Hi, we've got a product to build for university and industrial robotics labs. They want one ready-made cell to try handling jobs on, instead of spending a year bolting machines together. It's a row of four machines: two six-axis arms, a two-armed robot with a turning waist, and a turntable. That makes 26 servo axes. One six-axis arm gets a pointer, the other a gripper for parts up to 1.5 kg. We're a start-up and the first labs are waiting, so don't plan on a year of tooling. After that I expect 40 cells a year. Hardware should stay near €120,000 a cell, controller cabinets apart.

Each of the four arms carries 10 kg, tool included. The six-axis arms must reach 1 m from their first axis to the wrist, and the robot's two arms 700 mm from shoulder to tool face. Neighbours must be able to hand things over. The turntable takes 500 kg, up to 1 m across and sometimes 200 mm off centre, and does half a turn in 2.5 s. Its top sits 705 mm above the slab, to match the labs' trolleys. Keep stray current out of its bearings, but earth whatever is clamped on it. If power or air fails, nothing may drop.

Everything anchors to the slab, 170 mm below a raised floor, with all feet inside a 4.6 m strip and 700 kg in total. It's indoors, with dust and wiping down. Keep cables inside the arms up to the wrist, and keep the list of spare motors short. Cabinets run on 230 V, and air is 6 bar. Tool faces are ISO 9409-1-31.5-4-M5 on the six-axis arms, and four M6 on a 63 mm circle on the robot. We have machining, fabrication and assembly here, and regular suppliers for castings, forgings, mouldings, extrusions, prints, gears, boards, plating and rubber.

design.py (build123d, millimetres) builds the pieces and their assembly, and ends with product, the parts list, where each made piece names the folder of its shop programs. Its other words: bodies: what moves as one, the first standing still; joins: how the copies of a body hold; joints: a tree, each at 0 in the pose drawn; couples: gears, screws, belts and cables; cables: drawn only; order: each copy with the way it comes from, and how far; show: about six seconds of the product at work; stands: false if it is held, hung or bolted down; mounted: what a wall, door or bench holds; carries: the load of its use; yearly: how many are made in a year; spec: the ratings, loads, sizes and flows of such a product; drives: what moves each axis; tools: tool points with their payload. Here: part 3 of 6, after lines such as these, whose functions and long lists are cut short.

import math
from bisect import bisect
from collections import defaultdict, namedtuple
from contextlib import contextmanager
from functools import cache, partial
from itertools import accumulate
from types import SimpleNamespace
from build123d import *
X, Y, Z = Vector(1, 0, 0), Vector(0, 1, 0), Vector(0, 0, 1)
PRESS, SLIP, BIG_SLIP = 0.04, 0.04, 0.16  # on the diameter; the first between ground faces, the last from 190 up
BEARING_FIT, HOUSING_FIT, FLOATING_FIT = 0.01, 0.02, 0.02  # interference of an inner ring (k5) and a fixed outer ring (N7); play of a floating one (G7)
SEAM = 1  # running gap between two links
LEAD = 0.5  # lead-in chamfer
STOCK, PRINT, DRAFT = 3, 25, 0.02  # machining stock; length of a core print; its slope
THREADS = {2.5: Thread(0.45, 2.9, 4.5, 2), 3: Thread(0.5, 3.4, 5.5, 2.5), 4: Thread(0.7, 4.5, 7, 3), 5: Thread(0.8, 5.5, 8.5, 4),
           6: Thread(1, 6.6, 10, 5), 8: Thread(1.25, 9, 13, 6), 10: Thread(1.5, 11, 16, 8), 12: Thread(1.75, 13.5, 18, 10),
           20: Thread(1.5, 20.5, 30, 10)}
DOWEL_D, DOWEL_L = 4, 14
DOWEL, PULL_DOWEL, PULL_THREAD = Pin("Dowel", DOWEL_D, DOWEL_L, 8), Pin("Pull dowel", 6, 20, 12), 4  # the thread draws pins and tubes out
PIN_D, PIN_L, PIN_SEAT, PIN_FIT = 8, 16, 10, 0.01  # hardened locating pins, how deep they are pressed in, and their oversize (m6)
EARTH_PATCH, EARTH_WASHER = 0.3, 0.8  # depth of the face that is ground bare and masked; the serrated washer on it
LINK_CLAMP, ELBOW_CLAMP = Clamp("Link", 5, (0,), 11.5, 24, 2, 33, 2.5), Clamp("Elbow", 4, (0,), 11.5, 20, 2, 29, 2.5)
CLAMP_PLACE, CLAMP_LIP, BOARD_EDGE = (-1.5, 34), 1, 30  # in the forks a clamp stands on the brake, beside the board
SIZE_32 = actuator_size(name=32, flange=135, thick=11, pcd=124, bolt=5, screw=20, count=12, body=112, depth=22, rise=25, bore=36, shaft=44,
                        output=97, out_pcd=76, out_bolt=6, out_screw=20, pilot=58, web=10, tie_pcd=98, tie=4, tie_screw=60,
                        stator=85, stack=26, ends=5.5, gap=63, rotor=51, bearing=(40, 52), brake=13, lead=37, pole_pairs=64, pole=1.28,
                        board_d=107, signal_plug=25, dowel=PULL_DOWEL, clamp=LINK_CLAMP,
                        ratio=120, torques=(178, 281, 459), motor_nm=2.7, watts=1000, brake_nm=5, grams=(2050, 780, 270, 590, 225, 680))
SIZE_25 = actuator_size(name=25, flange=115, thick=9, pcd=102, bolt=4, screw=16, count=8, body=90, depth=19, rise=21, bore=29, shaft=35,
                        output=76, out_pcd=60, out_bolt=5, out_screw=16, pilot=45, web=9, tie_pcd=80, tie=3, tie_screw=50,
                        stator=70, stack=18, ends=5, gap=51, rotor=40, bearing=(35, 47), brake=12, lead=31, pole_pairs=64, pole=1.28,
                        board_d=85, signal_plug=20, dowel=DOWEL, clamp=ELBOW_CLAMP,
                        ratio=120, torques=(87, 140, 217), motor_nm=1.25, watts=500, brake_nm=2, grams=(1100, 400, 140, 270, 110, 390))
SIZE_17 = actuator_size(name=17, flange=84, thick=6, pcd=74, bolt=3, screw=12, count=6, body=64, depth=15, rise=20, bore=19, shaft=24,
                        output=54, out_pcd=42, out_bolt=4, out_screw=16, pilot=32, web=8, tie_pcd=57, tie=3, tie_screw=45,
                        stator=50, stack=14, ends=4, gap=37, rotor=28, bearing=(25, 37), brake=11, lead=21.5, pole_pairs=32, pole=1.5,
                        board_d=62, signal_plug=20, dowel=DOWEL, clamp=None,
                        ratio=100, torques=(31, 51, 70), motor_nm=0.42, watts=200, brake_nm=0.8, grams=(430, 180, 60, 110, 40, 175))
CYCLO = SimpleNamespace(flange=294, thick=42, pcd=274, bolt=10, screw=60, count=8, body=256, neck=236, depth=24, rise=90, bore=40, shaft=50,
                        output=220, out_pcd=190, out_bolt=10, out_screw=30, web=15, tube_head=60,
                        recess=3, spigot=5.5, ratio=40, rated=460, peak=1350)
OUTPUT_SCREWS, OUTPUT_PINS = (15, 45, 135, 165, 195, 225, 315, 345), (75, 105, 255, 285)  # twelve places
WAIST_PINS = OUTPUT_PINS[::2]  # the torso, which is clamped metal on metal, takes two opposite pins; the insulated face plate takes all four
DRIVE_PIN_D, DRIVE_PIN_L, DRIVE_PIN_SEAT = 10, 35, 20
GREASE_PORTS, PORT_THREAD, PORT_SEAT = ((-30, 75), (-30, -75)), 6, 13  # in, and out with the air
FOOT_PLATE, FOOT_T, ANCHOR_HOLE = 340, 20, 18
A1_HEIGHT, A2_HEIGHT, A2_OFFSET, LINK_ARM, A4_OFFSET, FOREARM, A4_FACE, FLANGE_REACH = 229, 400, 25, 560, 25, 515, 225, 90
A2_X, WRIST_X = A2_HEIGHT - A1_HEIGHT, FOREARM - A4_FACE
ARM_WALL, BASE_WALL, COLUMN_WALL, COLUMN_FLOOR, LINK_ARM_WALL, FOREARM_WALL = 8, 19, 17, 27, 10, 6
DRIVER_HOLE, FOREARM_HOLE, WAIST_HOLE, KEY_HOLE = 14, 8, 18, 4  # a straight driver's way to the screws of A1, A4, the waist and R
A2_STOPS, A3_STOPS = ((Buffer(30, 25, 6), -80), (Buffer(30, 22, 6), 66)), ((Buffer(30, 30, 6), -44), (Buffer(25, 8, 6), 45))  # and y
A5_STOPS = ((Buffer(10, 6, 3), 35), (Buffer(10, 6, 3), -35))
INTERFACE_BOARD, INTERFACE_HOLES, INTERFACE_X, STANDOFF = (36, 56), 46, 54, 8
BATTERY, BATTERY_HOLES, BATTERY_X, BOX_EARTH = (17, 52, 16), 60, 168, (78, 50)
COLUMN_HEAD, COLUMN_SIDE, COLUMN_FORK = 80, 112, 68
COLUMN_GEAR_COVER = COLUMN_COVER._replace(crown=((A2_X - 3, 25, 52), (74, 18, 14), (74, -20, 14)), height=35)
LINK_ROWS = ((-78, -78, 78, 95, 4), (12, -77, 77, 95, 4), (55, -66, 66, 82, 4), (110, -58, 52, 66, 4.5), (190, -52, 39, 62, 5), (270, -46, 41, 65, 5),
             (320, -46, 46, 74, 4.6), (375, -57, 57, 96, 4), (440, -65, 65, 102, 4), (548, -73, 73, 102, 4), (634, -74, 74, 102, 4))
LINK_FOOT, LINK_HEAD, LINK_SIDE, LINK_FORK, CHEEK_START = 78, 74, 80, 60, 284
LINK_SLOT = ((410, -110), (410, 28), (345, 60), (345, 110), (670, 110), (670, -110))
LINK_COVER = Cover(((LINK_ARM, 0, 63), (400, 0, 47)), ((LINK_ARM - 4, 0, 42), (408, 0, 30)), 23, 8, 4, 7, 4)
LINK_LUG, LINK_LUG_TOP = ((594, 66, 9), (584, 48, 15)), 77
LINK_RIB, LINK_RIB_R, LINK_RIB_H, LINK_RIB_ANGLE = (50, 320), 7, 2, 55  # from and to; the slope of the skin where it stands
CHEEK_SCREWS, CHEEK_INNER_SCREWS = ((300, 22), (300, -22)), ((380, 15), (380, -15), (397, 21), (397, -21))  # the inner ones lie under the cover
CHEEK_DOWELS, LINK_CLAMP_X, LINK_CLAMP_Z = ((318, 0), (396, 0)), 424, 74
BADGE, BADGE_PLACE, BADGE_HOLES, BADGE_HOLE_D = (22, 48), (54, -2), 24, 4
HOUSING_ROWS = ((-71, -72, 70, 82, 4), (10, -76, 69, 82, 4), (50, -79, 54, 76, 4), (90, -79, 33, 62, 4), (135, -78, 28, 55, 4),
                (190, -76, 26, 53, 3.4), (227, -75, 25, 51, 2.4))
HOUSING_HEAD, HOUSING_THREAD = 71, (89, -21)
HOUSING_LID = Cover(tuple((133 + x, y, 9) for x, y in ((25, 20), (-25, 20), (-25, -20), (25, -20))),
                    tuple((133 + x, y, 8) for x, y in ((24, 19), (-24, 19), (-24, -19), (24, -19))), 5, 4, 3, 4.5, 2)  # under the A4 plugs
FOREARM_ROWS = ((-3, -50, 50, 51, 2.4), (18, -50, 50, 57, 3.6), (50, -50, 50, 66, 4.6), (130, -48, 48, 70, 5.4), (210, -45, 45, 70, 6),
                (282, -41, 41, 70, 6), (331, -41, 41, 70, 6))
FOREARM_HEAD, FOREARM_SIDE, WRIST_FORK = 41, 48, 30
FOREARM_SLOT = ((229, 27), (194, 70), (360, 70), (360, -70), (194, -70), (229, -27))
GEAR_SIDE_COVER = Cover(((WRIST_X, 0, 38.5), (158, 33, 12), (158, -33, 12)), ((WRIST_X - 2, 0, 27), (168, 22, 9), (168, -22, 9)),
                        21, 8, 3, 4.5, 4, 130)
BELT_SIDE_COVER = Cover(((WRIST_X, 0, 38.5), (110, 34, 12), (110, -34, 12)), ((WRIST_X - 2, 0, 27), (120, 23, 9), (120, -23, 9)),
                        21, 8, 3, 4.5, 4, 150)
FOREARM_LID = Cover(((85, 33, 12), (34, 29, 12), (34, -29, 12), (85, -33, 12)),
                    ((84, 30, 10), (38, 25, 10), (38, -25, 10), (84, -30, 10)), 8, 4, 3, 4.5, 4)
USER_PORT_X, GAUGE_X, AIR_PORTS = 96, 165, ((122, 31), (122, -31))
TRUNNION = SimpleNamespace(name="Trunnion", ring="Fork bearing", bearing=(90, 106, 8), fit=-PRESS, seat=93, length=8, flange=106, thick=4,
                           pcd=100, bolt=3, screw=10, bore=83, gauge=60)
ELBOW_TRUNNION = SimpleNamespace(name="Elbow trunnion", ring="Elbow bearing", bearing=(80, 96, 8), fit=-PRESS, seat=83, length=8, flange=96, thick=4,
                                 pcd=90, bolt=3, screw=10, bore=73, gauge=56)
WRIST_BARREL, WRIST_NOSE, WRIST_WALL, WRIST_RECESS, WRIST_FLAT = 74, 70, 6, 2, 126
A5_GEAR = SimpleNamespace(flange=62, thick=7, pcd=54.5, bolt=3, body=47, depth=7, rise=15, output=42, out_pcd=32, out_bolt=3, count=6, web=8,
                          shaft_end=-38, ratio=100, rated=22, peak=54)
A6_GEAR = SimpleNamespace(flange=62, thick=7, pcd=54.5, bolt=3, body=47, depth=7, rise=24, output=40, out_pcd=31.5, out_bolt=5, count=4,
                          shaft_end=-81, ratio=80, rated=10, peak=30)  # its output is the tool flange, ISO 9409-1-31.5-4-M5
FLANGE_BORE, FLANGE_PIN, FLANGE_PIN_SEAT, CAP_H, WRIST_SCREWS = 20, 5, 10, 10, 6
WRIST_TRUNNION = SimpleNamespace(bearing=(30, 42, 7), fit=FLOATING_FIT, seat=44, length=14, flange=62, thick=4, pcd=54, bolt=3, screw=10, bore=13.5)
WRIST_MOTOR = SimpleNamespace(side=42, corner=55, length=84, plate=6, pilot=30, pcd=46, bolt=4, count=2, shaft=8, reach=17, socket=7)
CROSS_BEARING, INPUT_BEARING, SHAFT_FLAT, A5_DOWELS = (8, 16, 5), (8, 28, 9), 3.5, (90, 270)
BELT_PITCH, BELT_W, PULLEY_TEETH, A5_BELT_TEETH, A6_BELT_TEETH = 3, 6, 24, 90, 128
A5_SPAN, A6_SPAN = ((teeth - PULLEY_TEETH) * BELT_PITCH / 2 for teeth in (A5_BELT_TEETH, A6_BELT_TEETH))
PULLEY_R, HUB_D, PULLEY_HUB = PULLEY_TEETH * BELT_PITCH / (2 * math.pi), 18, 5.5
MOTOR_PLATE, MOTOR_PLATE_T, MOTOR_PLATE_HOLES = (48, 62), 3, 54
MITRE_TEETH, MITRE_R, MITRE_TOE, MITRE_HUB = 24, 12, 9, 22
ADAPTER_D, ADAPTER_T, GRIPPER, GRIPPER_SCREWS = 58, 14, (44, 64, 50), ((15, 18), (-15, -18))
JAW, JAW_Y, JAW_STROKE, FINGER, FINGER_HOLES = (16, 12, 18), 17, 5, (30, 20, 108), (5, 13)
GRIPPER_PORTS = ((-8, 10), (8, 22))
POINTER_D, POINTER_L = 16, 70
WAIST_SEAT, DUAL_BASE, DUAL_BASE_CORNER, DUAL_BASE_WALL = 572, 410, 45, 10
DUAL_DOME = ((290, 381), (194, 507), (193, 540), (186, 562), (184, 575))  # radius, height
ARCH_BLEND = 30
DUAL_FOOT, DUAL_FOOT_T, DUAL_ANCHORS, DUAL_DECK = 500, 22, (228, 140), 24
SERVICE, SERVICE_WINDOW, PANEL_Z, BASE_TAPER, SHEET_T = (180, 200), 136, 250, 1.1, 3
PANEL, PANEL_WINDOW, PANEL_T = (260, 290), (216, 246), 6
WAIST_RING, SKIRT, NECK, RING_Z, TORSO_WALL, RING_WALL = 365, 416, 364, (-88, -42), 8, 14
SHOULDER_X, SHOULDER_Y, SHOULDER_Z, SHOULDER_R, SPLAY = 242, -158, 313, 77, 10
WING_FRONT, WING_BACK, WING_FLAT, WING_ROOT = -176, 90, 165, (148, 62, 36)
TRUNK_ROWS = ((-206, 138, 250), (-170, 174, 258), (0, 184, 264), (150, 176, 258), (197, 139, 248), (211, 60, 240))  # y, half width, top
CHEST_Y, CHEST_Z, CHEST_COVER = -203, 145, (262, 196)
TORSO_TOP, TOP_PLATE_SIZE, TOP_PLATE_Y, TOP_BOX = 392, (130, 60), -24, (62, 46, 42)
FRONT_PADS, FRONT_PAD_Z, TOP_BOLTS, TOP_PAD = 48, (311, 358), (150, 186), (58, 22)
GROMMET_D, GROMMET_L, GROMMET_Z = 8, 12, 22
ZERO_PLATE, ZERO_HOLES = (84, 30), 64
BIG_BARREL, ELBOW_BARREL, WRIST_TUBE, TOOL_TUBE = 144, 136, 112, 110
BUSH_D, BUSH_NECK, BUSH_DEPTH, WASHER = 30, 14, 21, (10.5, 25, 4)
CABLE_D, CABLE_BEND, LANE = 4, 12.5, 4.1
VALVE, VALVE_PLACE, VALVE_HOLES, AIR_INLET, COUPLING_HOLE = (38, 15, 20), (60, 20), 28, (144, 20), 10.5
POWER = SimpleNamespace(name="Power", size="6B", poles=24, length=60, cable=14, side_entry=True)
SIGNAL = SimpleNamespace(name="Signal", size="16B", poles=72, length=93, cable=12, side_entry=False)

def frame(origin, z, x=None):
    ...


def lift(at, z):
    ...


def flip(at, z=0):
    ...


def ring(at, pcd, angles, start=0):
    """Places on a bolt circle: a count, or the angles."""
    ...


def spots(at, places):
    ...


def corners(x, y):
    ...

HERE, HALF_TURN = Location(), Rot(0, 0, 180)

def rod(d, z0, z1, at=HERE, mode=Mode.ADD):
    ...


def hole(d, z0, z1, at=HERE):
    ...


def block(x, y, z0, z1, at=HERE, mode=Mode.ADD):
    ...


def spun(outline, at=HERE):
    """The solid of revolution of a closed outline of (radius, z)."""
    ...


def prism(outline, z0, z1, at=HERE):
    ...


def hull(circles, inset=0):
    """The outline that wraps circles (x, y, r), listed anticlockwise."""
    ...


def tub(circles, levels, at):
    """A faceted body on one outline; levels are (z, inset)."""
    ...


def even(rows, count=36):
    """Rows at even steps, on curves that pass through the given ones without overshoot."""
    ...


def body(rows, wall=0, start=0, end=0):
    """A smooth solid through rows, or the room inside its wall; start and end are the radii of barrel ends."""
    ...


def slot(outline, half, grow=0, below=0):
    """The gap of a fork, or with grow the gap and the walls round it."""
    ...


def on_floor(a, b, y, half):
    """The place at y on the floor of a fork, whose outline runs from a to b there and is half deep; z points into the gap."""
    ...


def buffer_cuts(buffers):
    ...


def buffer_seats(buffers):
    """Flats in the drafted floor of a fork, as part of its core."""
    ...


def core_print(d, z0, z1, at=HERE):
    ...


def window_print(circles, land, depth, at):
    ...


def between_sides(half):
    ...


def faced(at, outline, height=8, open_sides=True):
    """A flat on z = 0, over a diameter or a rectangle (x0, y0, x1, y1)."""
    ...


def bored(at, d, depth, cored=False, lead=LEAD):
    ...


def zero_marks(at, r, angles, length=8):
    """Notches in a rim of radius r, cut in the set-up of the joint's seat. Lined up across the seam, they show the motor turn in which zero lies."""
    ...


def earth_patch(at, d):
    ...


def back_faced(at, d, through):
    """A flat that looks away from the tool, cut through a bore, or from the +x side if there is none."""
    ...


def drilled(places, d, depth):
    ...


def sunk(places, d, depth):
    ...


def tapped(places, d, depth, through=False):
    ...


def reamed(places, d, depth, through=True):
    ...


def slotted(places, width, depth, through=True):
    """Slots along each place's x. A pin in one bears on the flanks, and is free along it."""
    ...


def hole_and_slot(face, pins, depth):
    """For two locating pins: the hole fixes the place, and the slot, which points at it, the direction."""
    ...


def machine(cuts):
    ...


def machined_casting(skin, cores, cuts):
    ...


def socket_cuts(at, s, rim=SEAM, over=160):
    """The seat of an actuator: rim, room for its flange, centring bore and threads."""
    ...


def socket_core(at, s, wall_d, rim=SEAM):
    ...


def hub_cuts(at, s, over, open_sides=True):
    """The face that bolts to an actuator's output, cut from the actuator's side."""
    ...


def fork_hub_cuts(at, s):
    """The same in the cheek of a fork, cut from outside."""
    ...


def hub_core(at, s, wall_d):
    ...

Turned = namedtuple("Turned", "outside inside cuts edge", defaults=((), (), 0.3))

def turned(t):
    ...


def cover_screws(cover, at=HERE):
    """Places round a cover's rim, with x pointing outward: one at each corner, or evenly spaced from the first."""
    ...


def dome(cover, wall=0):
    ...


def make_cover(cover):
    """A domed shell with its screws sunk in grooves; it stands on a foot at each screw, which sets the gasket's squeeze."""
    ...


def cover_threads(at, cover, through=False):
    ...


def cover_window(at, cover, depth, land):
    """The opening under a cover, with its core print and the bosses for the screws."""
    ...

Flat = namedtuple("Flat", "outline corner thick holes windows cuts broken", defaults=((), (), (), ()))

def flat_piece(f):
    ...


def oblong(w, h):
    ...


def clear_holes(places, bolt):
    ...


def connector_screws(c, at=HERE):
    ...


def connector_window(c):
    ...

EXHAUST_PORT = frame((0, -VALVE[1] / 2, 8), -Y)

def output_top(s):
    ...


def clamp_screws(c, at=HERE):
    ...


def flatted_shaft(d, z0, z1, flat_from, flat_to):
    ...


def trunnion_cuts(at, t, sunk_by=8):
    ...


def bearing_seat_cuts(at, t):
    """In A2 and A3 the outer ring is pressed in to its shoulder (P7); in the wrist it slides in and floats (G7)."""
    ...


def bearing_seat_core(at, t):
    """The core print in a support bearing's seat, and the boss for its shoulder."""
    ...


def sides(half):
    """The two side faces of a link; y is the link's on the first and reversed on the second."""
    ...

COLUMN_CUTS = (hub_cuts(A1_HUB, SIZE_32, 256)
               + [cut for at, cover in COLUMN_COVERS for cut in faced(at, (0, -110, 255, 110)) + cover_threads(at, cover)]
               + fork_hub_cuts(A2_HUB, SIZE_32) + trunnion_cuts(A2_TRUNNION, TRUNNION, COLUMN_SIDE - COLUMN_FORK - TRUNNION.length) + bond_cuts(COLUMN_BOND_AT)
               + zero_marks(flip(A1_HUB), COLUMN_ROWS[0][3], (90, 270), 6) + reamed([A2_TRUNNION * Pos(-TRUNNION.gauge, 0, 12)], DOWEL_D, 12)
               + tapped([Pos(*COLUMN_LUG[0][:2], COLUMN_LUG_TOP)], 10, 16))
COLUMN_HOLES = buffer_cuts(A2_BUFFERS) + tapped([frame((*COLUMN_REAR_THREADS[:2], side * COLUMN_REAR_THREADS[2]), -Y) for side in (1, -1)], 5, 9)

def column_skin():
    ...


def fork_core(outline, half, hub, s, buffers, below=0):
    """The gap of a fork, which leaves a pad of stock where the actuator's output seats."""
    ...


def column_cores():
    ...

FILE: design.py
def make_column():
    return machined_casting(column_skin(), column_cores(), COLUMN_CUTS + COLUMN_HOLES)


def make_column_gear_cover():
    with BuildPart() as badge:
        add(dome(COLUMN_GEAR_COVER).moved(Pos(-1, 0, 1)))
        with BuildSketch(), Locations(BADGE_PLACE):
            Ellipse(BADGE[0] / 2, BADGE[1] / 2)
            with GridLocations(0, BADGE_HOLES, 1, 2):
                Circle(BADGE_HOLE_D / 2, mode=Mode.SUBTRACT)
        extrude(amount=2 * COLUMN_GEAR_COVER.height, mode=Mode.INTERSECT)
        add(dome(COLUMN_GEAR_COVER).moved(Pos(1, 0, -1)), mode=Mode.SUBTRACT)
    with BuildPart() as cover:
        add(make_cover(COLUMN_GEAR_COVER))
        add(badge.part)
    return cover.part


# ======== Six-axis arm: link arm and its bolted cheek

A2_SOCKET, A2_BEARING = sides(COLUMN_FORK)
A3_HUB, A3_TRUNNION = Pos(LINK_ARM, 0, LINK_FORK), flip(Pos(LINK_ARM, 0), -LINK_FORK)
LINK_COVER_AT, CHEEK_COVER_AT = sides(LINK_SIDE)
CHEEK_JOINT, CHEEK_GRIP, CHEEK_FLOOR = flip(HERE, -LINK_FORK), 6, ELBOW_TRUNNION.length + 2
A3_BUFFERS = [(b, on_floor(*LINK_SLOT[k:k + 2], y, LINK_FORK + 10)) for k, (b, y) in enumerate(A3_STOPS)]
LINK_CLAMP_AT = Pos(LINK_CLAMP_X, CLAMP_PLACE[0], LINK_CLAMP_Z) * Rot(0, 0, 90)
LINK_FOOT_FACE, LINK_HEAD_FACE = (-82, -80, 125, 80), (325, -74, 638, 74)
LINK_ARM_CUTS = (socket_cuts(A2_SOCKET, SIZE_32, over=LINK_FOOT_FACE) + faced(LINK_COVER_AT, LINK_HEAD_FACE)
                 + cover_threads(LINK_COVER_AT, LINK_COVER) + fork_hub_cuts(A3_HUB, SIZE_25)
                 + faced(lift(A2_BEARING, -SEAM), LINK_FOOT_FACE) + bearing_seat_cuts(A2_BEARING, TRUNNION)
                 + faced(CHEEK_JOINT, (CHEEK_START, -85, 430, 85), 12, False) + tapped(spots(CHEEK_JOINT, CHEEK_SCREWS + CHEEK_INNER_SCREWS), 6, 16)
                 + reamed(spots(CHEEK_JOINT, CHEEK_DOWELS), PIN_D, PIN_SEAT, False) + reamed([A2_BEARING * Pos(-TRUNNION.gauge, 0, -SEAM)], DOWEL_D, 5, False)
                 + faced(LINK_CLAMP_AT, LINK_CLAMP.pitch + 13, STOCK, False) + tapped(clamp_screws(LINK_CLAMP, LINK_CLAMP_AT), LINK_CLAMP.bolt, 6.5))
LINK_ARM_HOLES = buffer_cuts(A3_BUFFERS) + tapped([Pos(*LINK_LUG[0][:2], LINK_LUG_TOP)], 8, LINK_LUG_TOP - LINK_FORK, True)
# Six screws hold 490 N m in the joint's plane, against 310 at A1's rated torque; at its peak the pins take the rest, 2.9 kN each.
CHEEK_CUTS = (faced(flip(CHEEK_JOINT), (CHEEK_START - 4, -78, 638, 78))
              + hole_and_slot(flip(CHEEK_JOINT), CHEEK_DOWELS, PIN_L - PIN_SEAT + 0.3)
              + drilled(spots(flip(CHEEK_JOINT), CHEEK_SCREWS + CHEEK_INNER_SCREWS), THREADS[6].clear, CHEEK_GRIP + 2)
              + faced(CHEEK_COVER_AT, LINK_HEAD_FACE) + cover_threads(CHEEK_COVER_AT, LINK_COVER) + trunnion_cuts(A3_TRUNNION, ELBOW_TRUNNION)
              + sunk(spots(CHEEK_COVER_AT, CHEEK_SCREWS + CHEEK_INNER_SCREWS), 11, LINK_SIDE - LINK_FORK - CHEEK_GRIP)
              + reamed([A3_TRUNNION * Pos(-ELBOW_TRUNNION.gauge, 0, CHEEK_FLOOR)], DOWEL_D, CHEEK_FLOOR))


def link_rib(side):
    """A bead along a rear edge of the link arm, which dies away at both ends."""
    (start, end), angle, circles = LINK_RIB, math.radians(LINK_RIB_ANGLE), []
    normal = Vector(0, -math.cos(angle), side * math.sin(angle))
    for x, y0, y1, high, n in (row for row in even(LINK_ROWS) if start < row[0] < end):
        half = (y1 - y0) / 2
        u, v = (half * math.cos(angle)) ** (1 / (n - 1)), (high * math.sin(angle)) ** (1 / (n - 1))
        size = (u ** n + v ** n) ** (1 / n)
        proud = min(LINK_RIB_H, min(x - start, end - x) / 8 - 2 * LINK_RIB_H)
        centre = Vector(x, y0 + half - half * u / size, side * high * v / size) + normal * (proud - LINK_RIB_R)
        circles.append(Wire.make_circle(LINK_RIB_R, Plane(centre, x_dir=-normal, z_dir=X)))
    return Solid.make_loft(circles)


def link_arm_skin():
    with BuildPart() as skin:
        add(body(LINK_ROWS, start=LINK_FOOT, end=LINK_HEAD))
        add([link_rib(side) for side in (1, -1)])
        add(tub(LINK_LUG, [(LINK_FORK - 4, -1.5), (LINK_LUG_TOP, 0)], HERE))  # for a lifting eye
        between_sides(LINK_SIDE + STOCK)
        for at in sides(COLUMN_FORK - SEAM + STOCK):
            block(400, 300, 0, 50, at, Mode.SUBTRACT)
        block(600, 300, STOCK, 50, CHEEK_JOINT * Pos(CHEEK_START + 2 + 300, 0), Mode.SUBTRACT)
    return skin.part


def link_arm_cores():
    with BuildPart() as core:
        add(body(LINK_ROWS, LINK_ARM_WALL, start=LINK_FOOT, end=LINK_HEAD))
        between_sides(LINK_SIDE - ARM_WALL)
        for at in sides(COLUMN_FORK - 10):
            block(400, 300, 0, 50, at, Mode.SUBTRACT)
        block(600, 300, -ARM_WALL, 50, CHEEK_JOINT * Pos(CHEEK_START - ARM_WALL + 300, 0), Mode.SUBTRACT)
        hole(15, -22, 0, spots(CHEEK_JOINT, CHEEK_SCREWS + CHEEK_INNER_SCREWS))  # bosses for the cheek's screws and pins
        hole(18, -16, 0, spots(CHEEK_JOINT, CHEEK_DOWELS))
        add(slot(LINK_SLOT, LINK_SIDE, ARM_WALL), mode=Mode.SUBTRACT)
        cover_window(LINK_COVER_AT, LINK_COVER, LINK_SIDE - LINK_FORK - SIZE_25.web - 2, 11)
        socket_core(A2_SOCKET, SIZE_32, SIZE_32.flange + 15)
        bearing_seat_core(A2_BEARING, TRUNNION)
        add(prism(hull([(side * LINK_CLAMP.pitch / 2, 0, 5) for side in (1, -1)]), -5, 2, LINK_CLAMP_AT), mode=Mode.SUBTRACT)  # the clamp's pad
        rod(SIZE_25.pilot - 2 * STOCK, -4, 16, A3_HUB)
    return [core.part, fork_core(LINK_SLOT, LINK_FORK, A3_HUB, SIZE_25, A3_BUFFERS, 10)]


def make_link_arm():
    return machined_casting(link_arm_skin(), link_arm_cores(), LINK_ARM_CUTS + LINK_ARM_HOLES)


def fork_cheek_skin():
    deep, cored = LINK_SIDE - LINK_FORK, ELBOW_TRUNNION.seat / 2 - STOCK
    with BuildPart() as skin:
        add(body(LINK_ROWS, start=LINK_FOOT, end=LINK_HEAD))
        add(prism([(CHEEK_START + 0.8, LINK_FORK - STOCK), (700, LINK_FORK - STOCK), (700, LINK_SIDE + STOCK),
                   (CHEEK_START + 1.6, LINK_SIDE + STOCK)], -100, 100, frame((0, 0, 0), Y)),
            mode=Mode.INTERSECT)
        add(tub(LINK_COVER.rim, [(CHEEK_FLOOR - deep, 14), (STOCK + 1, 13)], CHEEK_COVER_AT), mode=Mode.SUBTRACT)
        add(spun([(0, -4), (cored - 0.5, -4), (cored, 12), (0, 12)], A3_TRUNNION), mode=Mode.SUBTRACT)
    return skin.part


def make_fork_cheek():
    return machined_casting(fork_cheek_skin(), [], CHEEK_CUTS)


# ======== Six-axis arm: arm housing and forearm

A3_SOCKET, A3_BEARING = sides(LINK_FORK)
A4_SOCKET, HOUSING_FACE = frame((A4_FACE, -A4_OFFSET, 0), X), (-75, -82, 115, 82)
HOUSING_LID_AT = frame((0, 29, 0), Y)
ARM_HOUSING_CUTS = (socket_cuts(A3_SOCKET, SIZE_25, over=HOUSING_FACE) + faced(lift(A3_BEARING, -SEAM), HOUSING_FACE)
                    + bearing_seat_cuts(A3_BEARING, ELBOW_TRUNNION)
                    + reamed([A3_BEARING * Pos(0, -ELBOW_TRUNNION.gauge, -SEAM)], DOWEL_D, 5, False)
                    + socket_cuts(A4_SOCKET, SIZE_17, over=120) + zero_marks(lift(A4_SOCKET, -SEAM), FOREARM_ROWS[0][2], [0])
                    + faced(HOUSING_LID_AT, (95, -60, 175, 60)) + cover_threads(HOUSING_LID_AT, HOUSING_LID)
                    + tapped([A3_SOCKET * Pos(*HOUSING_THREAD, -SEAM)], 4, 5))  # for a hose clip


def arm_housing_skin():
    with BuildPart() as skin:
        add(body(HOUSING_ROWS, start=HOUSING_HEAD))
        between_sides(LINK_FORK - SEAM + STOCK)
        add(tub(HOUSING_LID.rim, [(-8, -3), (2, -1)], HOUSING_LID_AT))
    return skin.part


def arm_housing_cores():
    with BuildPart() as core:
        add(body(HOUSING_ROWS, FOREARM_WALL, start=HOUSING_HEAD))
        between_sides(LINK_FORK - 9.5)
        socket_core(A3_SOCKET, SIZE_25, SIZE_25.flange + 21)
        socket_core(A4_SOCKET, SIZE_17, 130)
        add(tub(HOUSING_LID.rim, [(-FOREARM_WALL, -8), (10, -16)], HOUSING_LID_AT), mode=Mode.SUBTRACT)
        cover_window(HOUSING_LID_AT, HOUSING_LID, 12, 6)
        bearing_seat_core(A3_BEARING, ELBOW_TRUNNION)
    return [core.part]


def make_arm_housing():
    return machined_casting(arm_housing_skin(), arm_housing_cores(), ARM_HOUSING_CUTS)


A4_HUB = frame((0, 0, 0), X)
GEAR_SIDE, BELT_SIDE = sides(FOREARM_SIDE)
A5_GEAR_AT, A5_TRUNNION = flip(Pos(WRIST_X, 0), WRIST_FORK - SEAM - WRIST_RECESS), flip(Pos(WRIST_X, 0), -WRIST_FORK)

A5_SEAT = flip(A5_GEAR_AT, A5_GEAR.thick - A5_GEAR.rise)
A5_MOTOR_AT, A6_MOTOR_AT, USER_PORT_AT = GEAR_SIDE * Pos(WRIST_X - A5_SPAN, 0), BELT_SIDE * Pos(WRIST_X - A6_SPAN, 0), GEAR_SIDE * Pos(USER_PORT_X, 0)
FOREARM_COVERS = ((GEAR_SIDE, GEAR_SIDE_COVER), (BELT_SIDE, BELT_SIDE_COVER), (BELT_SIDE, FOREARM_LID))
USER_PORT_SCREWS, VALVE_AT = ((13, 13), (-13, -13)), flip(Pos(*VALVE_PLACE), FOREARM_SIDE - 10)
A5_BUFFERS = [(b, on_floor(*edge, y, WRIST_FORK)) for edge, (b, y) in zip((FOREARM_SLOT[:2], FOREARM_SLOT[-2:]), A5_STOPS)]
A4_ACCESS = ring(lift(A4_HUB, FOREARM_SLOT[0][0]), SIZE_17.out_pcd, SIZE_17.count)
EXHAUST_AT, GAUGE_AT = lift(VALVE_AT * EXHAUST_PORT, 22.5), frame((GAUGE_X, 60, 0), Y)
FOREARM_HOLES = drilled(A4_ACCESS, FOREARM_HOLE, 9) + buffer_cuts(A5_BUFFERS) + drilled([EXHAUST_AT], CABLE_D + 0.1, 9) + tapped([GAUGE_AT], 6, 10)
FOREARM_CUTS = ([cut for at in (GEAR_SIDE, BELT_SIDE) for cut in faced(at, (-6, -52, 334, 52))] + hub_cuts(A4_HUB, SIZE_17, 120)
                + [cut for at, cover in FOREARM_COVERS for cut in cover_threads(at, cover)]
                + [cut for at in (A5_MOTOR_AT, A6_MOTOR_AT) for cut in tapped(ring(at, MOTOR_PLATE_HOLES, 2, 90), 3, 8, True)]
                + bored(GEAR_SIDE * Pos(WRIST_X, 0), A5_GEAR.flange + 1, FOREARM_SIDE - A5_SEAT.position.Z, cored=True)
                + bored(A5_SEAT, A5_GEAR.body, 6, cored=True)
                + tapped(ring(A5_SEAT, A5_GEAR.pcd, WRIST_SCREWS, 30), 3, 5, True) + trunnion_cuts(A5_TRUNNION, WRIST_TRUNNION)
                + drilled([USER_PORT_AT], 20, 8) + tapped(spots(USER_PORT_AT, USER_PORT_SCREWS), 3, 8, True)
                + drilled(spots(GEAR_SIDE, AIR_PORTS), COUPLING_HOLE, 8) + zero_marks(flip(A4_HUB), FOREARM_ROWS[0][2], [0])
                + zero_marks(BELT_SIDE * Pos(WRIST_X, 0), FOREARM_HEAD, [0], FOREARM_SIDE - WRIST_FORK)
                + tapped(ring(GEAR_SIDE * Pos(*VALVE_PLACE), VALVE_HOLES, 2), 3, 10, True))


def forearm_skin():
    with BuildPart() as skin:
        add(body(FOREARM_ROWS, end=FOREARM_HEAD))
        between_sides(FOREARM_SIDE + 2)
        add(spun([(0, 44), (9, 44), (6, 60), (0, 60)], frame((GAUGE_X, 0, 0), Y)))  # boss for the mastering gauge
    return skin.part


def forearm_cores():
    half, nose = WRIST_MOTOR.side / 2, WRIST_MOTOR.side / 2 + WRIST_MOTOR.socket
    window = [(x, y, 3) for x, y in ((half, half - 1), (-half, half - 1), (-nose, 6), (-nose, -6), (-half, 1 - half), (half, 1 - half))]
    with BuildPart() as core:
        add(body(FOREARM_ROWS, FOREARM_WALL, end=FOREARM_HEAD))
        between_sides(FOREARM_SIDE - 8)
        add(slot(FOREARM_SLOT, FOREARM_SIDE, FOREARM_WALL), mode=Mode.SUBTRACT)
        hub_core(A4_HUB, SIZE_17, 130)
        add([window_print(window, 0, 10, at) for at in (A5_MOTOR_AT, A6_MOTOR_AT)])
        add(window_print(FOREARM_LID.rim, 10.5, 10, BELT_SIDE))
        for at, cover in FOREARM_COVERS:
            hole(8, -12, -7, cover_screws(cover, at))
        block(VALVE[0] + 2, VALVE[1] + 2, -3, -0.1, VALVE_AT, Mode.SUBTRACT)  # the valve's pad
        rod(A5_GEAR.body - 2 * STOCK, -8, 4, A5_SEAT)
        core_print(A5_GEAR.flange + 1 - 2 * STOCK, STOCK, 13 + PRINT, A5_SEAT)
        core_print(WRIST_TRUNNION.seat - 2 * STOCK, -2, 18 + PRINT, A5_TRUNNION)
    with BuildPart() as gap:
        add(slot(FOREARM_SLOT, WRIST_FORK + 0.3))
        buffer_seats(A5_BUFFERS)
    return [core.part, gap.part]


def make_forearm():
    return machined_casting(forearm_skin(), forearm_cores(), FOREARM_CUTS + FOREARM_HOLES)


def make_user_port():
    with BuildPart() as port:
        block(36, 36, 0, 4)
        fillet(port.edges().filter_by(Axis.Z), 4)
        rod(18, -10, 12)
        hole(13, 5, 12)
        hole(THREADS[3].clear, 0, 4, spots(HERE, USER_PORT_SCREWS))
    return port.part


# ======== Six-axis arm: wrist

A5_HUB, A5_BEARING, A6_GEAR_AT = flip(HERE, WRIST_FORK - SEAM - WRIST_RECESS), flip(HERE, -WRIST_FORK), frame((FLANGE_REACH, 0, 0), X)
A6_SEAT, NOSE_RIM = lift(A6_GEAR_AT, -A6_GEAR.rise), A6_GEAR.thick - 0.5
INPUT_WEB, WRIST_PORT = lift(A6_GEAR_AT, MITRE_HUB - FLANGE_REACH), frame((1 - WRIST_BARREL / 2, 0, -6), -X)
WRIST_BODY_CUTS = ([cut for at in sides(WRIST_FORK - SEAM) for cut in faced(at, WRIST_FLAT, 8, False)]
                   + bored(Pos(0, 0, WRIST_FORK - SEAM), A5_GEAR.output, WRIST_RECESS) + bored(flip(A5_HUB), 24, A5_GEAR.web + 3)
                   + drilled(ring(flip(A5_HUB), A5_GEAR.out_pcd, A5_GEAR.count), THREADS[3].clear, A5_GEAR.web)
                   + slotted(ring(flip(A5_HUB), A5_GEAR.out_pcd, A5_DOWELS), DOWEL_D, A5_GEAR.web)
                   + back_faced(flip(A5_HUB, A5_GEAR.web), 39, 24)
                   + bearing_seat_cuts(A5_BEARING, WRIST_TRUNNION)
                   + faced(lift(A6_SEAT, NOSE_RIM), WRIST_NOSE + 6) + bored(lift(A6_SEAT, NOSE_RIM), A6_GEAR.flange + 1, NOSE_RIM)
                   + bored(A6_SEAT, A6_GEAR.body, 12, cored=True)
                   + bored(lift(INPUT_WEB, INPUT_BEARING[2] + 1), INPUT_BEARING[1] + FLOATING_FIT, INPUT_BEARING[2] + 2, cored=True)
                   + tapped(ring(A6_SEAT, A6_GEAR.pcd, WRIST_SCREWS), 3, 7.5)
                   + zero_marks(lift(A5_BEARING, -SEAM), FOREARM_HEAD, [0], 2.5)
                   + sunk([lift(WRIST_PORT, 2)], PORT_SEAT, 2) + tapped([WRIST_PORT], PORT_THREAD, WRIST_WALL, True))


def wrist_body_skin():
    half, r, nose = WRIST_FORK + 1, WRIST_BARREL / 2, A6_SEAT.position.X + NOSE_RIM + 2
    with BuildPart() as skin:
        add(spun([(0, -half), (r - 1, -half), (r, 0), (r - 1, half), (0, half)]))
        add(spun([(0, 10), (28, 10), (28, 44), (WRIST_NOSE / 2, 60), (WRIST_NOSE / 2, nose), (0, nose)], frame((0, 0, 0), X)))
    return skin.part


def wrist_body_cores():
    with BuildPart() as core:
        rod(WRIST_BARREL - 2 * WRIST_WALL, A5_BEARING.position.Z + 10, A5_HUB.position.Z - A5_GEAR.web - 2)
        rod(A6_GEAR.body - 2 * STOCK, -40, NOSE_RIM + PRINT, A6_SEAT)
        hole(WRIST_BARREL, 0, INPUT_BEARING[2] + 1, INPUT_WEB)  # the web for the bearing behind the mitre gear
        rod(INPUT_BEARING[1] - 2 * STOCK, -2, INPUT_BEARING[2] + 3, INPUT_WEB)
        core_print(WRIST_TRUNNION.bearing[1] - 3 - 2 * STOCK, -12, PRINT, A5_BEARING)
    return [core.part]


def make_wrist_body():
    return machined_casting(wrist_body_skin(), wrist_body_cores(), WRIST_BODY_CUTS)


def wrist_gear_start(g):
    return 30 if g is A5_GEAR else 0


def make_wrist_gear_housing(g):
    with BuildPart() as housing:
        rod(g.body - SLIP, -g.rise - g.depth, g.thick - g.rise + 5)
        rod(g.flange, -g.rise, g.thick - g.rise)
        hole(THREADS[g.bolt].clear, -g.rise, 0, ring(HERE, g.pcd, WRIST_SCREWS, wrist_gear_start(g)))
        hole(g.output + 0.2, output_top(g) - 0.1, 0)
        hole(WRIST_MOTOR.shaft + 0.1, -g.rise - g.depth, 0)
    return housing.part


def make_wrist_gear_output(g):
    with BuildPart() as output:
        add(turned(Turned([(g.output - SLIP, output_top(g), 0)], edge=LEAD)))
        hole(g.out_bolt, -9, 0, ring(HERE, g.out_pcd, g.count))
        if g is A6_GEAR:
            hole(FLANGE_BORE, -4, 0)
            hole(FLANGE_PIN, -FLANGE_PIN_SEAT, 0, FLANGE_PIN_AT)
        else:
            hole(DOWEL_D, -DOWEL.seat, 0, ring(HERE, g.out_pcd, A5_DOWELS))
    return output.part


def make_wrist_gear_input(g):
    with BuildPart() as shaft:
        add(flatted_shaft(WRIST_MOTOR.shaft, g.shaft_end, output_top(g) - 0.2, g.shaft_end, g.shaft_end + 14))
        if g is A6_GEAR:  # the mitre gear bears on the bearing, and that on a shoulder: they set the cone distance and take the thrust
            seat = MITRE_HUB - FLANGE_REACH
            rod(INPUT_BEARING[0] - FLOATING_FIT, seat, seat + INPUT_BEARING[2])
            rod(11, seat + INPUT_BEARING[2], -g.rise - g.depth - 0.1)
    return shaft.part


CAP_HOLES = ring(Pos(0, 0, CAP_H), A6_GEAR.pcd, WRIST_SCREWS)
WRIST_CAP = Turned([(WRIST_NOSE, 0, CAP_H - 3), ((WRIST_NOSE, WRIST_NOSE - 6), CAP_H - 3, CAP_H)],
                   [(A6_GEAR.body, 0, 5.5), (A6_GEAR.output + 0.6, 5.5, CAP_H)],
                   sunk(CAP_HOLES, 6, 3) + drilled(CAP_HOLES, THREADS[3].clear, CAP_H)
                   + zero_marks(Pos(0, 0, CAP_H), WRIST_NOSE / 2, [45], 6))  # in line with the flange's pin
CROSS_END, CROSS_SEAT, HUB_SEAT = FOREARM_SIDE + WRIST_MOTOR.reach, CROSS_BEARING[0] + BEARING_FIT / 2, WRIST_MOTOR.shaft - 0.02
CROSS_SHAFT = Turned([(HUB_SEAT, MITRE_TOE, MITRE_HUB + 1), (CROSS_SEAT, MITRE_HUB + 1, FOREARM_SIDE),
                      (10.5, FOREARM_SIDE, FOREARM_SIDE + MOTOR_PLATE_T), (HUB_SEAT, FOREARM_SIDE + MOTOR_PLATE_T, CROSS_END)], (),
                     [cut for z in (MITRE_HUB - 4.5, FOREARM_SIDE + MOTOR_PLATE_T + 3)
                      for cut in faced(frame((SHAFT_FLAT, 0, z), X, Z), (-2.5, -8, 2.5, 8), 1, False)])
MOTOR_PLATE_FLAT = Flat(oblong(*MOTOR_PLATE), 8, MOTOR_PLATE_T,
                        [(0, 0, WRIST_MOTOR.pilot + 0.2),
                         *((*tuple(at.position)[:2], THREADS[4].clear) for at in ring(HERE, WRIST_MOTOR.pcd, 2, 45))],
                        [(0, side * MOTOR_PLATE_HOLES / 2, 7, 3.4, 1.6) for side in (1, -1)])  # the slots tension the belt


def make_wrist_cap():
    return turned(WRIST_CAP)


def make_cross_shaft():
    return turned(CROSS_SHAFT)


def make_motor_plate():
    return flat_piece(MOTOR_PLATE_FLAT)


def set_screw_at(z):
    return frame((SHAFT_FLAT + 5, 0, z), X)


def make_pulley():
    """Round-tooth pulley with two flanges"""
    low = PULLEY_HUB + 0.8
    with BuildPart() as pulley:
        rod(2 * PULLEY_R - 0.8, low, low + BELT_W + 0.9)
        add([prism(hull(((-0.75, 0, 0.95), (1, 0, 1.2))), low, low + BELT_W + 0.9, at) for at in ring(HERE, 2 * PULLEY_R, PULLEY_TEETH)],
            mode=Mode.SUBTRACT)
        rod(HUB_D, 0, PULLEY_HUB)
        for z in (PULLEY_HUB, low + BELT_W + 0.9):
            rod(2 * PULLEY_R + 4, z, z + 0.8)
        hole(WRIST_MOTOR.shaft, 0, 15)
        hole(3, -6, 1, set_screw_at(3))
    return pulley.part


def make_belt(teeth):
    """Round two equal pulleys, the first at the origin and the second on +x"""
    span, arc = (teeth - PULLEY_TEETH) * BELT_PITCH / 2, math.pi * PULLEY_R

    def along(s, depth):
        back, s = divmod(s % (teeth * BELT_PITCH), span + arc)
        turn, r = max(s - span, 0) / PULLEY_R, PULLEY_R - depth
        x, y = min(s, span) + r * math.sin(turn), r * math.cos(turn)
        return (span - x, -y) if back else (x, y)

    tooth = ((-0.85, 0.38), (-0.45, 1.4), (0.45, 1.4), (0.85, 0.38))
    with BuildPart() as belt:
        add(prism(hull(((0, 0, PULLEY_R + 0.8), (span, 0, PULLEY_R + 0.8))), 0, BELT_W))
        add(prism([along(k * BELT_PITCH + s, depth) for k in range(teeth) for s, depth in tooth], 0, BELT_W), mode=Mode.SUBTRACT)
    return belt.part


def make_mitre_gear():
    """Module 1; the cone's apex is the origin, and a tooth gap lies on +x"""
    heel = lambda h, y=0, f=1: Vector(MITRE_R + h / math.sqrt(2), y, MITRE_R - h / math.sqrt(2)) * f
    toe = MITRE_TOE / MITRE_R
    gap = [(-1.25, -0.45), (0, -0.87), (1.2, -1.5), (1.2, 1.5), (0, 0.87), (-1.25, 0.45)]
    tooth_gap = Solid.make_loft([Wire.make_polygon([heel(h, y, f) for h, y in gap]) for f in (toe - 0.05, 1.05)], ruled=True)
    blank = [heel(-1.6, f=toe), heel(1, f=toe), heel(1), heel(-2.5)]
    with BuildPart() as gear:
        add(spun([(0, blank[0].Z), *((p.X, p.Z) for p in blank), (HUB_D / 2, blank[-1].Z), (HUB_D / 2, MITRE_HUB - 1),
                  (5.2, MITRE_HUB - 1), (5.2, MITRE_HUB), (0, MITRE_HUB)]))
        add([tooth_gap.moved(at) for at in ring(HERE, 0, MITRE_TEETH)], mode=Mode.SUBTRACT)
        hole(WRIST_MOTOR.shaft, 0, MITRE_HUB)
        hole(3, -6, 1, set_screw_at(MITRE_HUB - 4.5))
    return gear.part


# ======== Six-axis arm: pointer and gripper, both for the flange ISO 9409-1-31.5-4-M5

FLANGE_PIN_AT = ring(HERE, A6_GEAR.out_pcd, [45])[0]
POINTER = Turned([(FLANGE_BORE - SLIP, -3, 0), (44, 0, 5), ((21, POINTER_D), 5, 16), (POINTER_D, 16, POINTER_L - 8),
                  ((POINTER_D, 4), POINTER_L - 8, POINTER_L)], (),
                 drilled(ring(flip(HERE), A6_GEAR.out_pcd, 4), THREADS[5].clear, 5) + slotted([flip(FLANGE_PIN_AT)], FLANGE_PIN, 5))
ADAPTER_HOLES = ring(Pos(0, 0, ADAPTER_T), A6_GEAR.out_pcd, 4)
GRIPPER_ADAPTER = Turned([(FLANGE_BORE - SLIP, -3, 0), (ADAPTER_D, 0, ADAPTER_T)], (),
                         sunk(ADAPTER_HOLES, 9.5, 5.5) + drilled(ADAPTER_HOLES, THREADS[5].clear, ADAPTER_T)
                         + tapped(spots(Pos(0, 0, ADAPTER_T), GRIPPER_SCREWS), 4, ADAPTER_T, True)
                         + slotted([flip(FLANGE_PIN_AT)], FLANGE_PIN, 5, False))
FINGER_BACK = 8  # thickness beside the jaw: 39 MPa at 140 N
FINGER_CUTS = (faced(frame((0, 0, 0), -Y), (-28, -12, 28, JAW[2]), FINGER[1] - FINGER_BACK, False)
               + drilled([frame((0, 0, z), -Y) for z in FINGER_HOLES], THREADS[3].clear, FINGER_BACK))


def make_pointer():
    return turned(POINTER)


def make_gripper_adapter():
    return turned(GRIPPER_ADAPTER)


def gripper_ports():
    return [frame((-GRIPPER[0] / 2, y, z), -X) for y, z in GRIPPER_PORTS]


def make_gripper_body():
    top, guides = GRIPPER[2], [Pos(0, side * (JAW_Y - JAW_STROKE / 2)) for side in (1, -1)]
    with BuildPart() as gripper:
        block(*GRIPPER[:2], 0, top)
        chamfer(gripper.edges().filter_by(Axis.Z), 3)
        block(JAW[0] + 0.1, JAW[1] + JAW_STROKE, top - 10, top, guides, Mode.SUBTRACT)
        block(JAW[0] + 4.1, JAW[1] + JAW_STROKE, top - 10.05, top - 4.95, guides, Mode.SUBTRACT)  # T-slot
        hole(THREADS[4].clear, 0, top, spots(HERE, GRIPPER_SCREWS))
        hole(7.6, 12, top, spots(HERE, GRIPPER_SCREWS))
        hole(5, -6, 0, gripper_ports())
    return gripper.part


def jaw_threads():
    return [frame((0, JAW[1] / 2, z + 0.5), Y) for z in FINGER_HOLES]


def make_gripper_jaw():
    with BuildPart() as jaw:
        block(*JAW[:2], -10, JAW[2] + 0.5)
        block(JAW[0] + 4, JAW[1], -10, -5)
        hole(3, -9.5, 0, jaw_threads())
    return jaw.part


def make_finger():
    with BuildPart() as finger:
        block(*FINGER[:2], 0, FINGER[2], Pos(0, FINGER_BACK - FINGER[1] / 2))
        machine(FINGER_CUTS)
    return finger.part


# ======== Dual-arm robot: base and torso

def cyclo_seat_cuts(at, thick):
    return bored(at, CYCLO.body, thick + 0.8, cored=True, lead=1) + tapped(ring(at, CYCLO.pcd, CYCLO.count, 22.5), CYCLO.bolt, thick, True)


SERVICE_AT = Pos(DUAL_BASE / 2, 0, 10) * Rot(0, -BASE_TAPER, 0) * frame((0, 0, PANEL_Z), X)
PANEL_AT = Rot(0, 0, 90) * SERVICE_AT
SERVICE_SCREWS = [(x, y) for x in (10 - SERVICE[0] / 2, SERVICE[0] / 2 - 10) for y in (-78, 0, 78)]
PANEL_SCREWS = [(x, y) for x in (10 - PANEL[0] / 2, PANEL[0] / 2 - 10) for y in (-130, 0, 130)]
PANEL_SOCKETS = ((0, -20), (0, -64))  # the waist's motor with brake, and its encoder
# Each arm has its own power and signal connector, interface board and battery, on its side of the panel
PANEL_CONNECTORS = {sign: [(c, Pos(-sign * 60, y, PANEL_T) * Rot(0, 0, 90 - sign * 90)) for c, y in ((POWER, 90), (SIGNAL, 36))] for sign in (-1, 1)}
PANEL_BOARDS, PANEL_BATTERY = {sign: flip(Pos(-sign * 62, -50)) * Rot(0, 0, 90) for sign in (-1, 1)}, Pos(30, 0)
ANCHORS = spots(Pos(0, 0, DUAL_FOOT_T), corners(*DUAL_ANCHORS) + corners(*DUAL_ANCHORS[::-1]))
ANCHOR_HOLES = drilled(ANCHORS, ANCHOR_HOLE, DUAL_FOOT_T)
DUAL_EARTH_AT = Pos(90, DUAL_ANCHORS[0], DUAL_FOOT_T - EARTH_PATCH) * Rot(0, 0, 90)
PANEL_THREADS = (tapped(spots(PANEL_AT, PANEL_SCREWS) + spots(SERVICE_AT, SERVICE_SCREWS), 5, DUAL_BASE_WALL, True)
                 + tapped([DUAL_EARTH_AT], 8, DUAL_FOOT_T, True))
DUAL_BASE_CUTS = (faced(Pos(0, 0, WAIST_SEAT), 376) + cyclo_seat_cuts(Pos(0, 0, WAIST_SEAT), DUAL_DECK)
                  + zero_marks(Pos(0, 0, WAIST_SEAT), DUAL_DOME[-1][0], [270]))  # under the zero plate's point
SERVICE_COVER = Flat(oblong(*SERVICE), 8, SHEET_T, clear_holes(SERVICE_SCREWS, 5))
CONNECTOR_PANEL = Flat(oblong(*PANEL), 8, PANEL_T, clear_holes(PANEL_SCREWS, 5) + clear_holes(PANEL_SOCKETS, 20),
                       [(at.position.X, at.position.Y, *connector_window(c), 2) for pair in PANEL_CONNECTORS.values() for c, at in pair],
                       [cut for pair in PANEL_CONNECTORS.values() for c, at in pair for cut in tapped(connector_screws(c, at), 4, PANEL_T, True)]
                       + [cut for at in PANEL_BOARDS.values()
                          for cut in tapped(ring(at, INTERFACE_HOLES, 2, 90) + ring(at * PANEL_BATTERY, BATTERY_HOLES, 2, 90), 3, PANEL_T, True)])


def dual_base_body(inset, low, high):
    """A square tower whose corners run into a round shoulder."""
    with BuildPart() as tower:
        with BuildSketch(Plane.XY.offset(low)):
            RectangleRounded(DUAL_BASE - 2 * inset, DUAL_BASE - 2 * inset, DUAL_BASE_CORNER + 10 - inset)
        extrude(amount=high - low, taper=BASE_TAPER)
        (wide, foot), (narrow, neck), *collar = ((r - inset, z - inset / 2) for r, z in DUAL_DOME)
        add(spun([(0, low), (wide, low), (wide, foot), (2 * narrow - wide, 2 * neck - foot), (0, 2 * neck - foot)]), mode=Mode.INTERSECT)
        shoulder = tower.faces().filter_by(GeomType.CONE).sort_by(Axis.Z)[-1]
        fillet([edge for edge in shoulder.edges() if edge.bounding_box().max.Z < high - 1], ARCH_BLEND - inset)
        add(spun([(0, neck - ARCH_BLEND), (narrow + 1, neck - ARCH_BLEND), *collar, (0, collar[-1][1])]))
        split(bisect_by=Plane.XY.offset(high), keep=Keep.BOTTOM)
    return tower.part


def dual_base_skin():
    with BuildPart() as skin:
        with BuildSketch():  # the foot is grouted to the slab as cast
            RectangleRounded(DUAL_FOOT, DUAL_FOOT, 40)
        extrude(amount=DUAL_FOOT_T, taper=2)
        add(dual_base_body(0, 10, WAIST_SEAT + STOCK))
    return skin.part


def dual_base_cores():
    with BuildPart() as core:
        add(dual_base_body(DUAL_BASE_WALL, DUAL_FOOT_T - 4, WAIST_SEAT - DUAL_DECK))
        rod(SERVICE_WINDOW, -2 * DUAL_BASE_WALL, 0, SERVICE_AT)
        add(prism(hull([(x, y, 12) for x, y in oblong(PANEL_WINDOW[0] - 24, PANEL_WINDOW[1] - 24)]), -2 * DUAL_BASE_WALL, 0, PANEL_AT))
        core_print(320, -DUAL_FOOT_T, 2 * PRINT, flip(HERE))
        core_print(CYCLO.body - 2 * STOCK, WAIST_SEAT - DUAL_DECK - 2, WAIST_SEAT + PRINT)
    return [core.part]


def make_dual_base():
    return machined_casting(dual_base_skin(), dual_base_cores(), DUAL_BASE_CUTS + ANCHOR_HOLES + earth_patch(DUAL_EARTH_AT, 8) + PANEL_THREADS)


def make_connector_panel():
    return flat_piece(CONNECTOR_PANEL)


def make_service_cover():
    return flat_piece(SERVICE_COVER)


def shoulder_socket(side):
    splay = math.radians(SPLAY)
    return frame((side * SHOULDER_X, SHOULDER_Y, SHOULDER_Z), Vector(side * math.sin(splay), -math.cos(splay), 0), -Z)


CHEST_AT, TOP_PLATE_AT = frame((0, CHEST_Y, CHEST_Z), -Y), Pos(0, TOP_PLATE_Y, TORSO_TOP)
FRONT_AT, ZERO_AT = frame((0, WING_FRONT - 2, 0), -Y), frame((0, -WAIST_RING / 2 - 1, sum(RING_Z) / 2 - 2), -Y)
CHEST_SCREWS = [(x, y) for x in (-121, -40, 40, 121) for y in (-90, -30, 30, 90) if abs(x) > 100 or abs(y) > 80]
TOP_PLATE_SCREWS, TOP_BOX_SCREWS, ZERO_SCREWS = oblong(TOP_PLATE_SIZE[0] - 16, TOP_PLATE_SIZE[1] - 16), ((-24, 16),
        (24, -16)), ((-ZERO_HOLES / 2, 9), (ZERO_HOLES / 2, 9))
TOP_BOLTS_AT = [Pos(side * x, TOP_PLATE_Y, TORSO_TOP - 2) for side in (-1, 1) for x in TOP_BOLTS]
WAIST_ACCESS, RING_FACE = ring(Pos(0, 0, TORSO_TOP - 2), CYCLO.out_pcd, OUTPUT_SCREWS), flip(HERE, RING_Z[0])
SOCKET_FACING = 2 * SHOULDER_R + 6
TORSO_CUTS = (faced(CHEST_AT, (-150, -125, 150, 112)) + tapped(spots(CHEST_AT, CHEST_SCREWS), 4, 10, True)
              + faced(FRONT_AT, (-70, 298, 70, 375), 4)
              + tapped(spots(FRONT_AT, [(x, z) for x in (-FRONT_PADS, FRONT_PADS) for z in FRONT_PAD_Z]), 8, 10, True)
              + tapped(spots(ZERO_AT, ZERO_SCREWS), 4, 9)
              + faced(lift(TOP_PLATE_AT, -2), (-290, -154, 290, 150), 6) + bored(lift(TOP_PLATE_AT, -2), 16, 15)
              + tapped(spots(lift(TOP_PLATE_AT, -2), TOP_PLATE_SCREWS), 4, 14, True)
              + tapped(TOP_BOLTS_AT, 8, 14, True) + tapped(spots(lift(TOP_PLATE_AT, -2), TOP_BOX_SCREWS), 3, 8)
              + faced(RING_FACE, WAIST_RING + 16, 10) + faced(flip(HERE, -CYCLO.recess), CYCLO.output + 24, 5, False)
              + bored(flip(HERE, -CYCLO.recess), CYCLO.output, CYCLO.recess)
              + bored(flip(HERE), 150, CYCLO.web + 4, cored=True)
              + drilled(ring(flip(HERE), CYCLO.out_pcd, OUTPUT_SCREWS), THREADS[10].clear, CYCLO.web)
              + slotted(map(flip, ring(HERE, CYCLO.out_pcd, WAIST_PINS)), DRIVE_PIN_D, CYCLO.web) + drilled(WAIST_ACCESS, WAIST_HOLE, 15)
              + back_faced(flip(HERE, CYCLO.web), CYCLO.out_pcd + WASHER[1] + 2, 150)
              + [cut for side in (-1, 1) for cut in faced(lift(shoulder_socket(side), -SEAM), SOCKET_FACING, 8, False)
                 + socket_cuts(shoulder_socket(side), SIZE_32)[1:] + zero_marks(lift(shoulder_socket(side), -SEAM), BIG_BARREL / 2, [0], 2)])
CHEST_PLATE = Flat(oblong(*CHEST_COVER), 5, SHEET_T, clear_holes(CHEST_SCREWS, 4))
TOP_PLATE_FLAT = Flat(oblong(*TOP_PLATE_SIZE), 6, SHEET_T, clear_holes(TOP_PLATE_SCREWS, 4) + clear_holes(TOP_BOX_SCREWS, 3) + [(0, 0, 16)])
TOP_PAD_X = sum(TOP_BOLTS) / 2
TOP_PAD_FLAT = Flat(oblong(*TOP_PAD), 10, SHEET_T, clear_holes([(x - TOP_PAD_X, 0) for x in TOP_BOLTS], 8))
GROMMET_AT = frame((TOP_BOX[0] / 2, 0, GROMMET_Z), X)
ZERO_PLATE_FLAT = Flat([(ZERO_PLATE[0] / 2, 15), (-ZERO_PLATE[0] / 2, 15), (-ZERO_PLATE[0] / 2, 3), (-20, 3), (0, -15), (20, 3),
                        (ZERO_PLATE[0] / 2, 3)], 2, SHEET_T, clear_holes(ZERO_SCREWS, 4))


def torso_body(inset):
    """The trunk with its chest, and the Y-shaped yoke that carries the shoulders."""
    x, z, r = WING_ROOT
    yoke = ((SHOULDER_X, SHOULDER_Z, SHOULDER_R), (-SHOULDER_X, SHOULDER_Z, SHOULDER_R), (-x, z, r), (x, z, r))
    front, sweep = WING_FRONT + inset, 200 * math.tan(math.radians(SPLAY))
    with BuildPart() as wings:
        add(tub(yoke, [(inset - WING_BACK, inset + 8), (10 - WING_BACK, inset - 1.5), (0, inset - 3.5), (1 - WING_FRONT, inset)],
                frame((0, 0, 0), -Y)))
        add(prism([(-WING_FLAT, front), (WING_FLAT, front), (WING_FLAT + 200, front + sweep), (WING_FLAT + 200, 200), (-WING_FLAT - 200, 200),
                   (-WING_FLAT - 200, front + sweep)], 0, 500),
            mode=Mode.INTERSECT)
    with BuildPart() as trunk:
        for y, half, top in TRUNK_ROWS:
            with BuildSketch(Plane.XZ.offset(-y * (1 - inset / 130))):
                with Locations((0, (top - inset - 60) / 2)):
                    RectangleRounded(2 * (half - inset), top - inset + 60, 14 - inset)
        loft(ruled=True)
        add(spun([(0, -22), (178 - inset, -22), (262 - inset, 46 + inset), (262 - inset, 300), (0, 300)]), mode=Mode.INTERSECT)
        add(wings.part)
    return trunk.part


def torso_skin():
    low, high = RING_Z
    with BuildPart() as skin:
        add(torso_body(0))
        add(spun([(0, low - STOCK - 1), (WAIST_RING / 2, low - STOCK - 1), (WAIST_RING / 2, high - 2), (SKIRT / 2 - 3, high),
                  (SKIRT / 2, high + 4), (SKIRT / 2 - 1, high + 20),
                  (SKIRT / 2 - 7, high + 38), (NECK / 2, 28), (0, 28)]))
        for x in (-FRONT_PADS, FRONT_PADS):
            add(tub([(x, z, 12) for z in FRONT_PAD_Z], [(-4, 0), (2, 1)], FRONT_AT))
        add(tub([(x, y, 5) for x, y in oblong(ZERO_PLATE[0] - 4, ZERO_PLATE[1] - 4)], [(-12, 0), (0, 1)], ZERO_AT))
    return skin.part
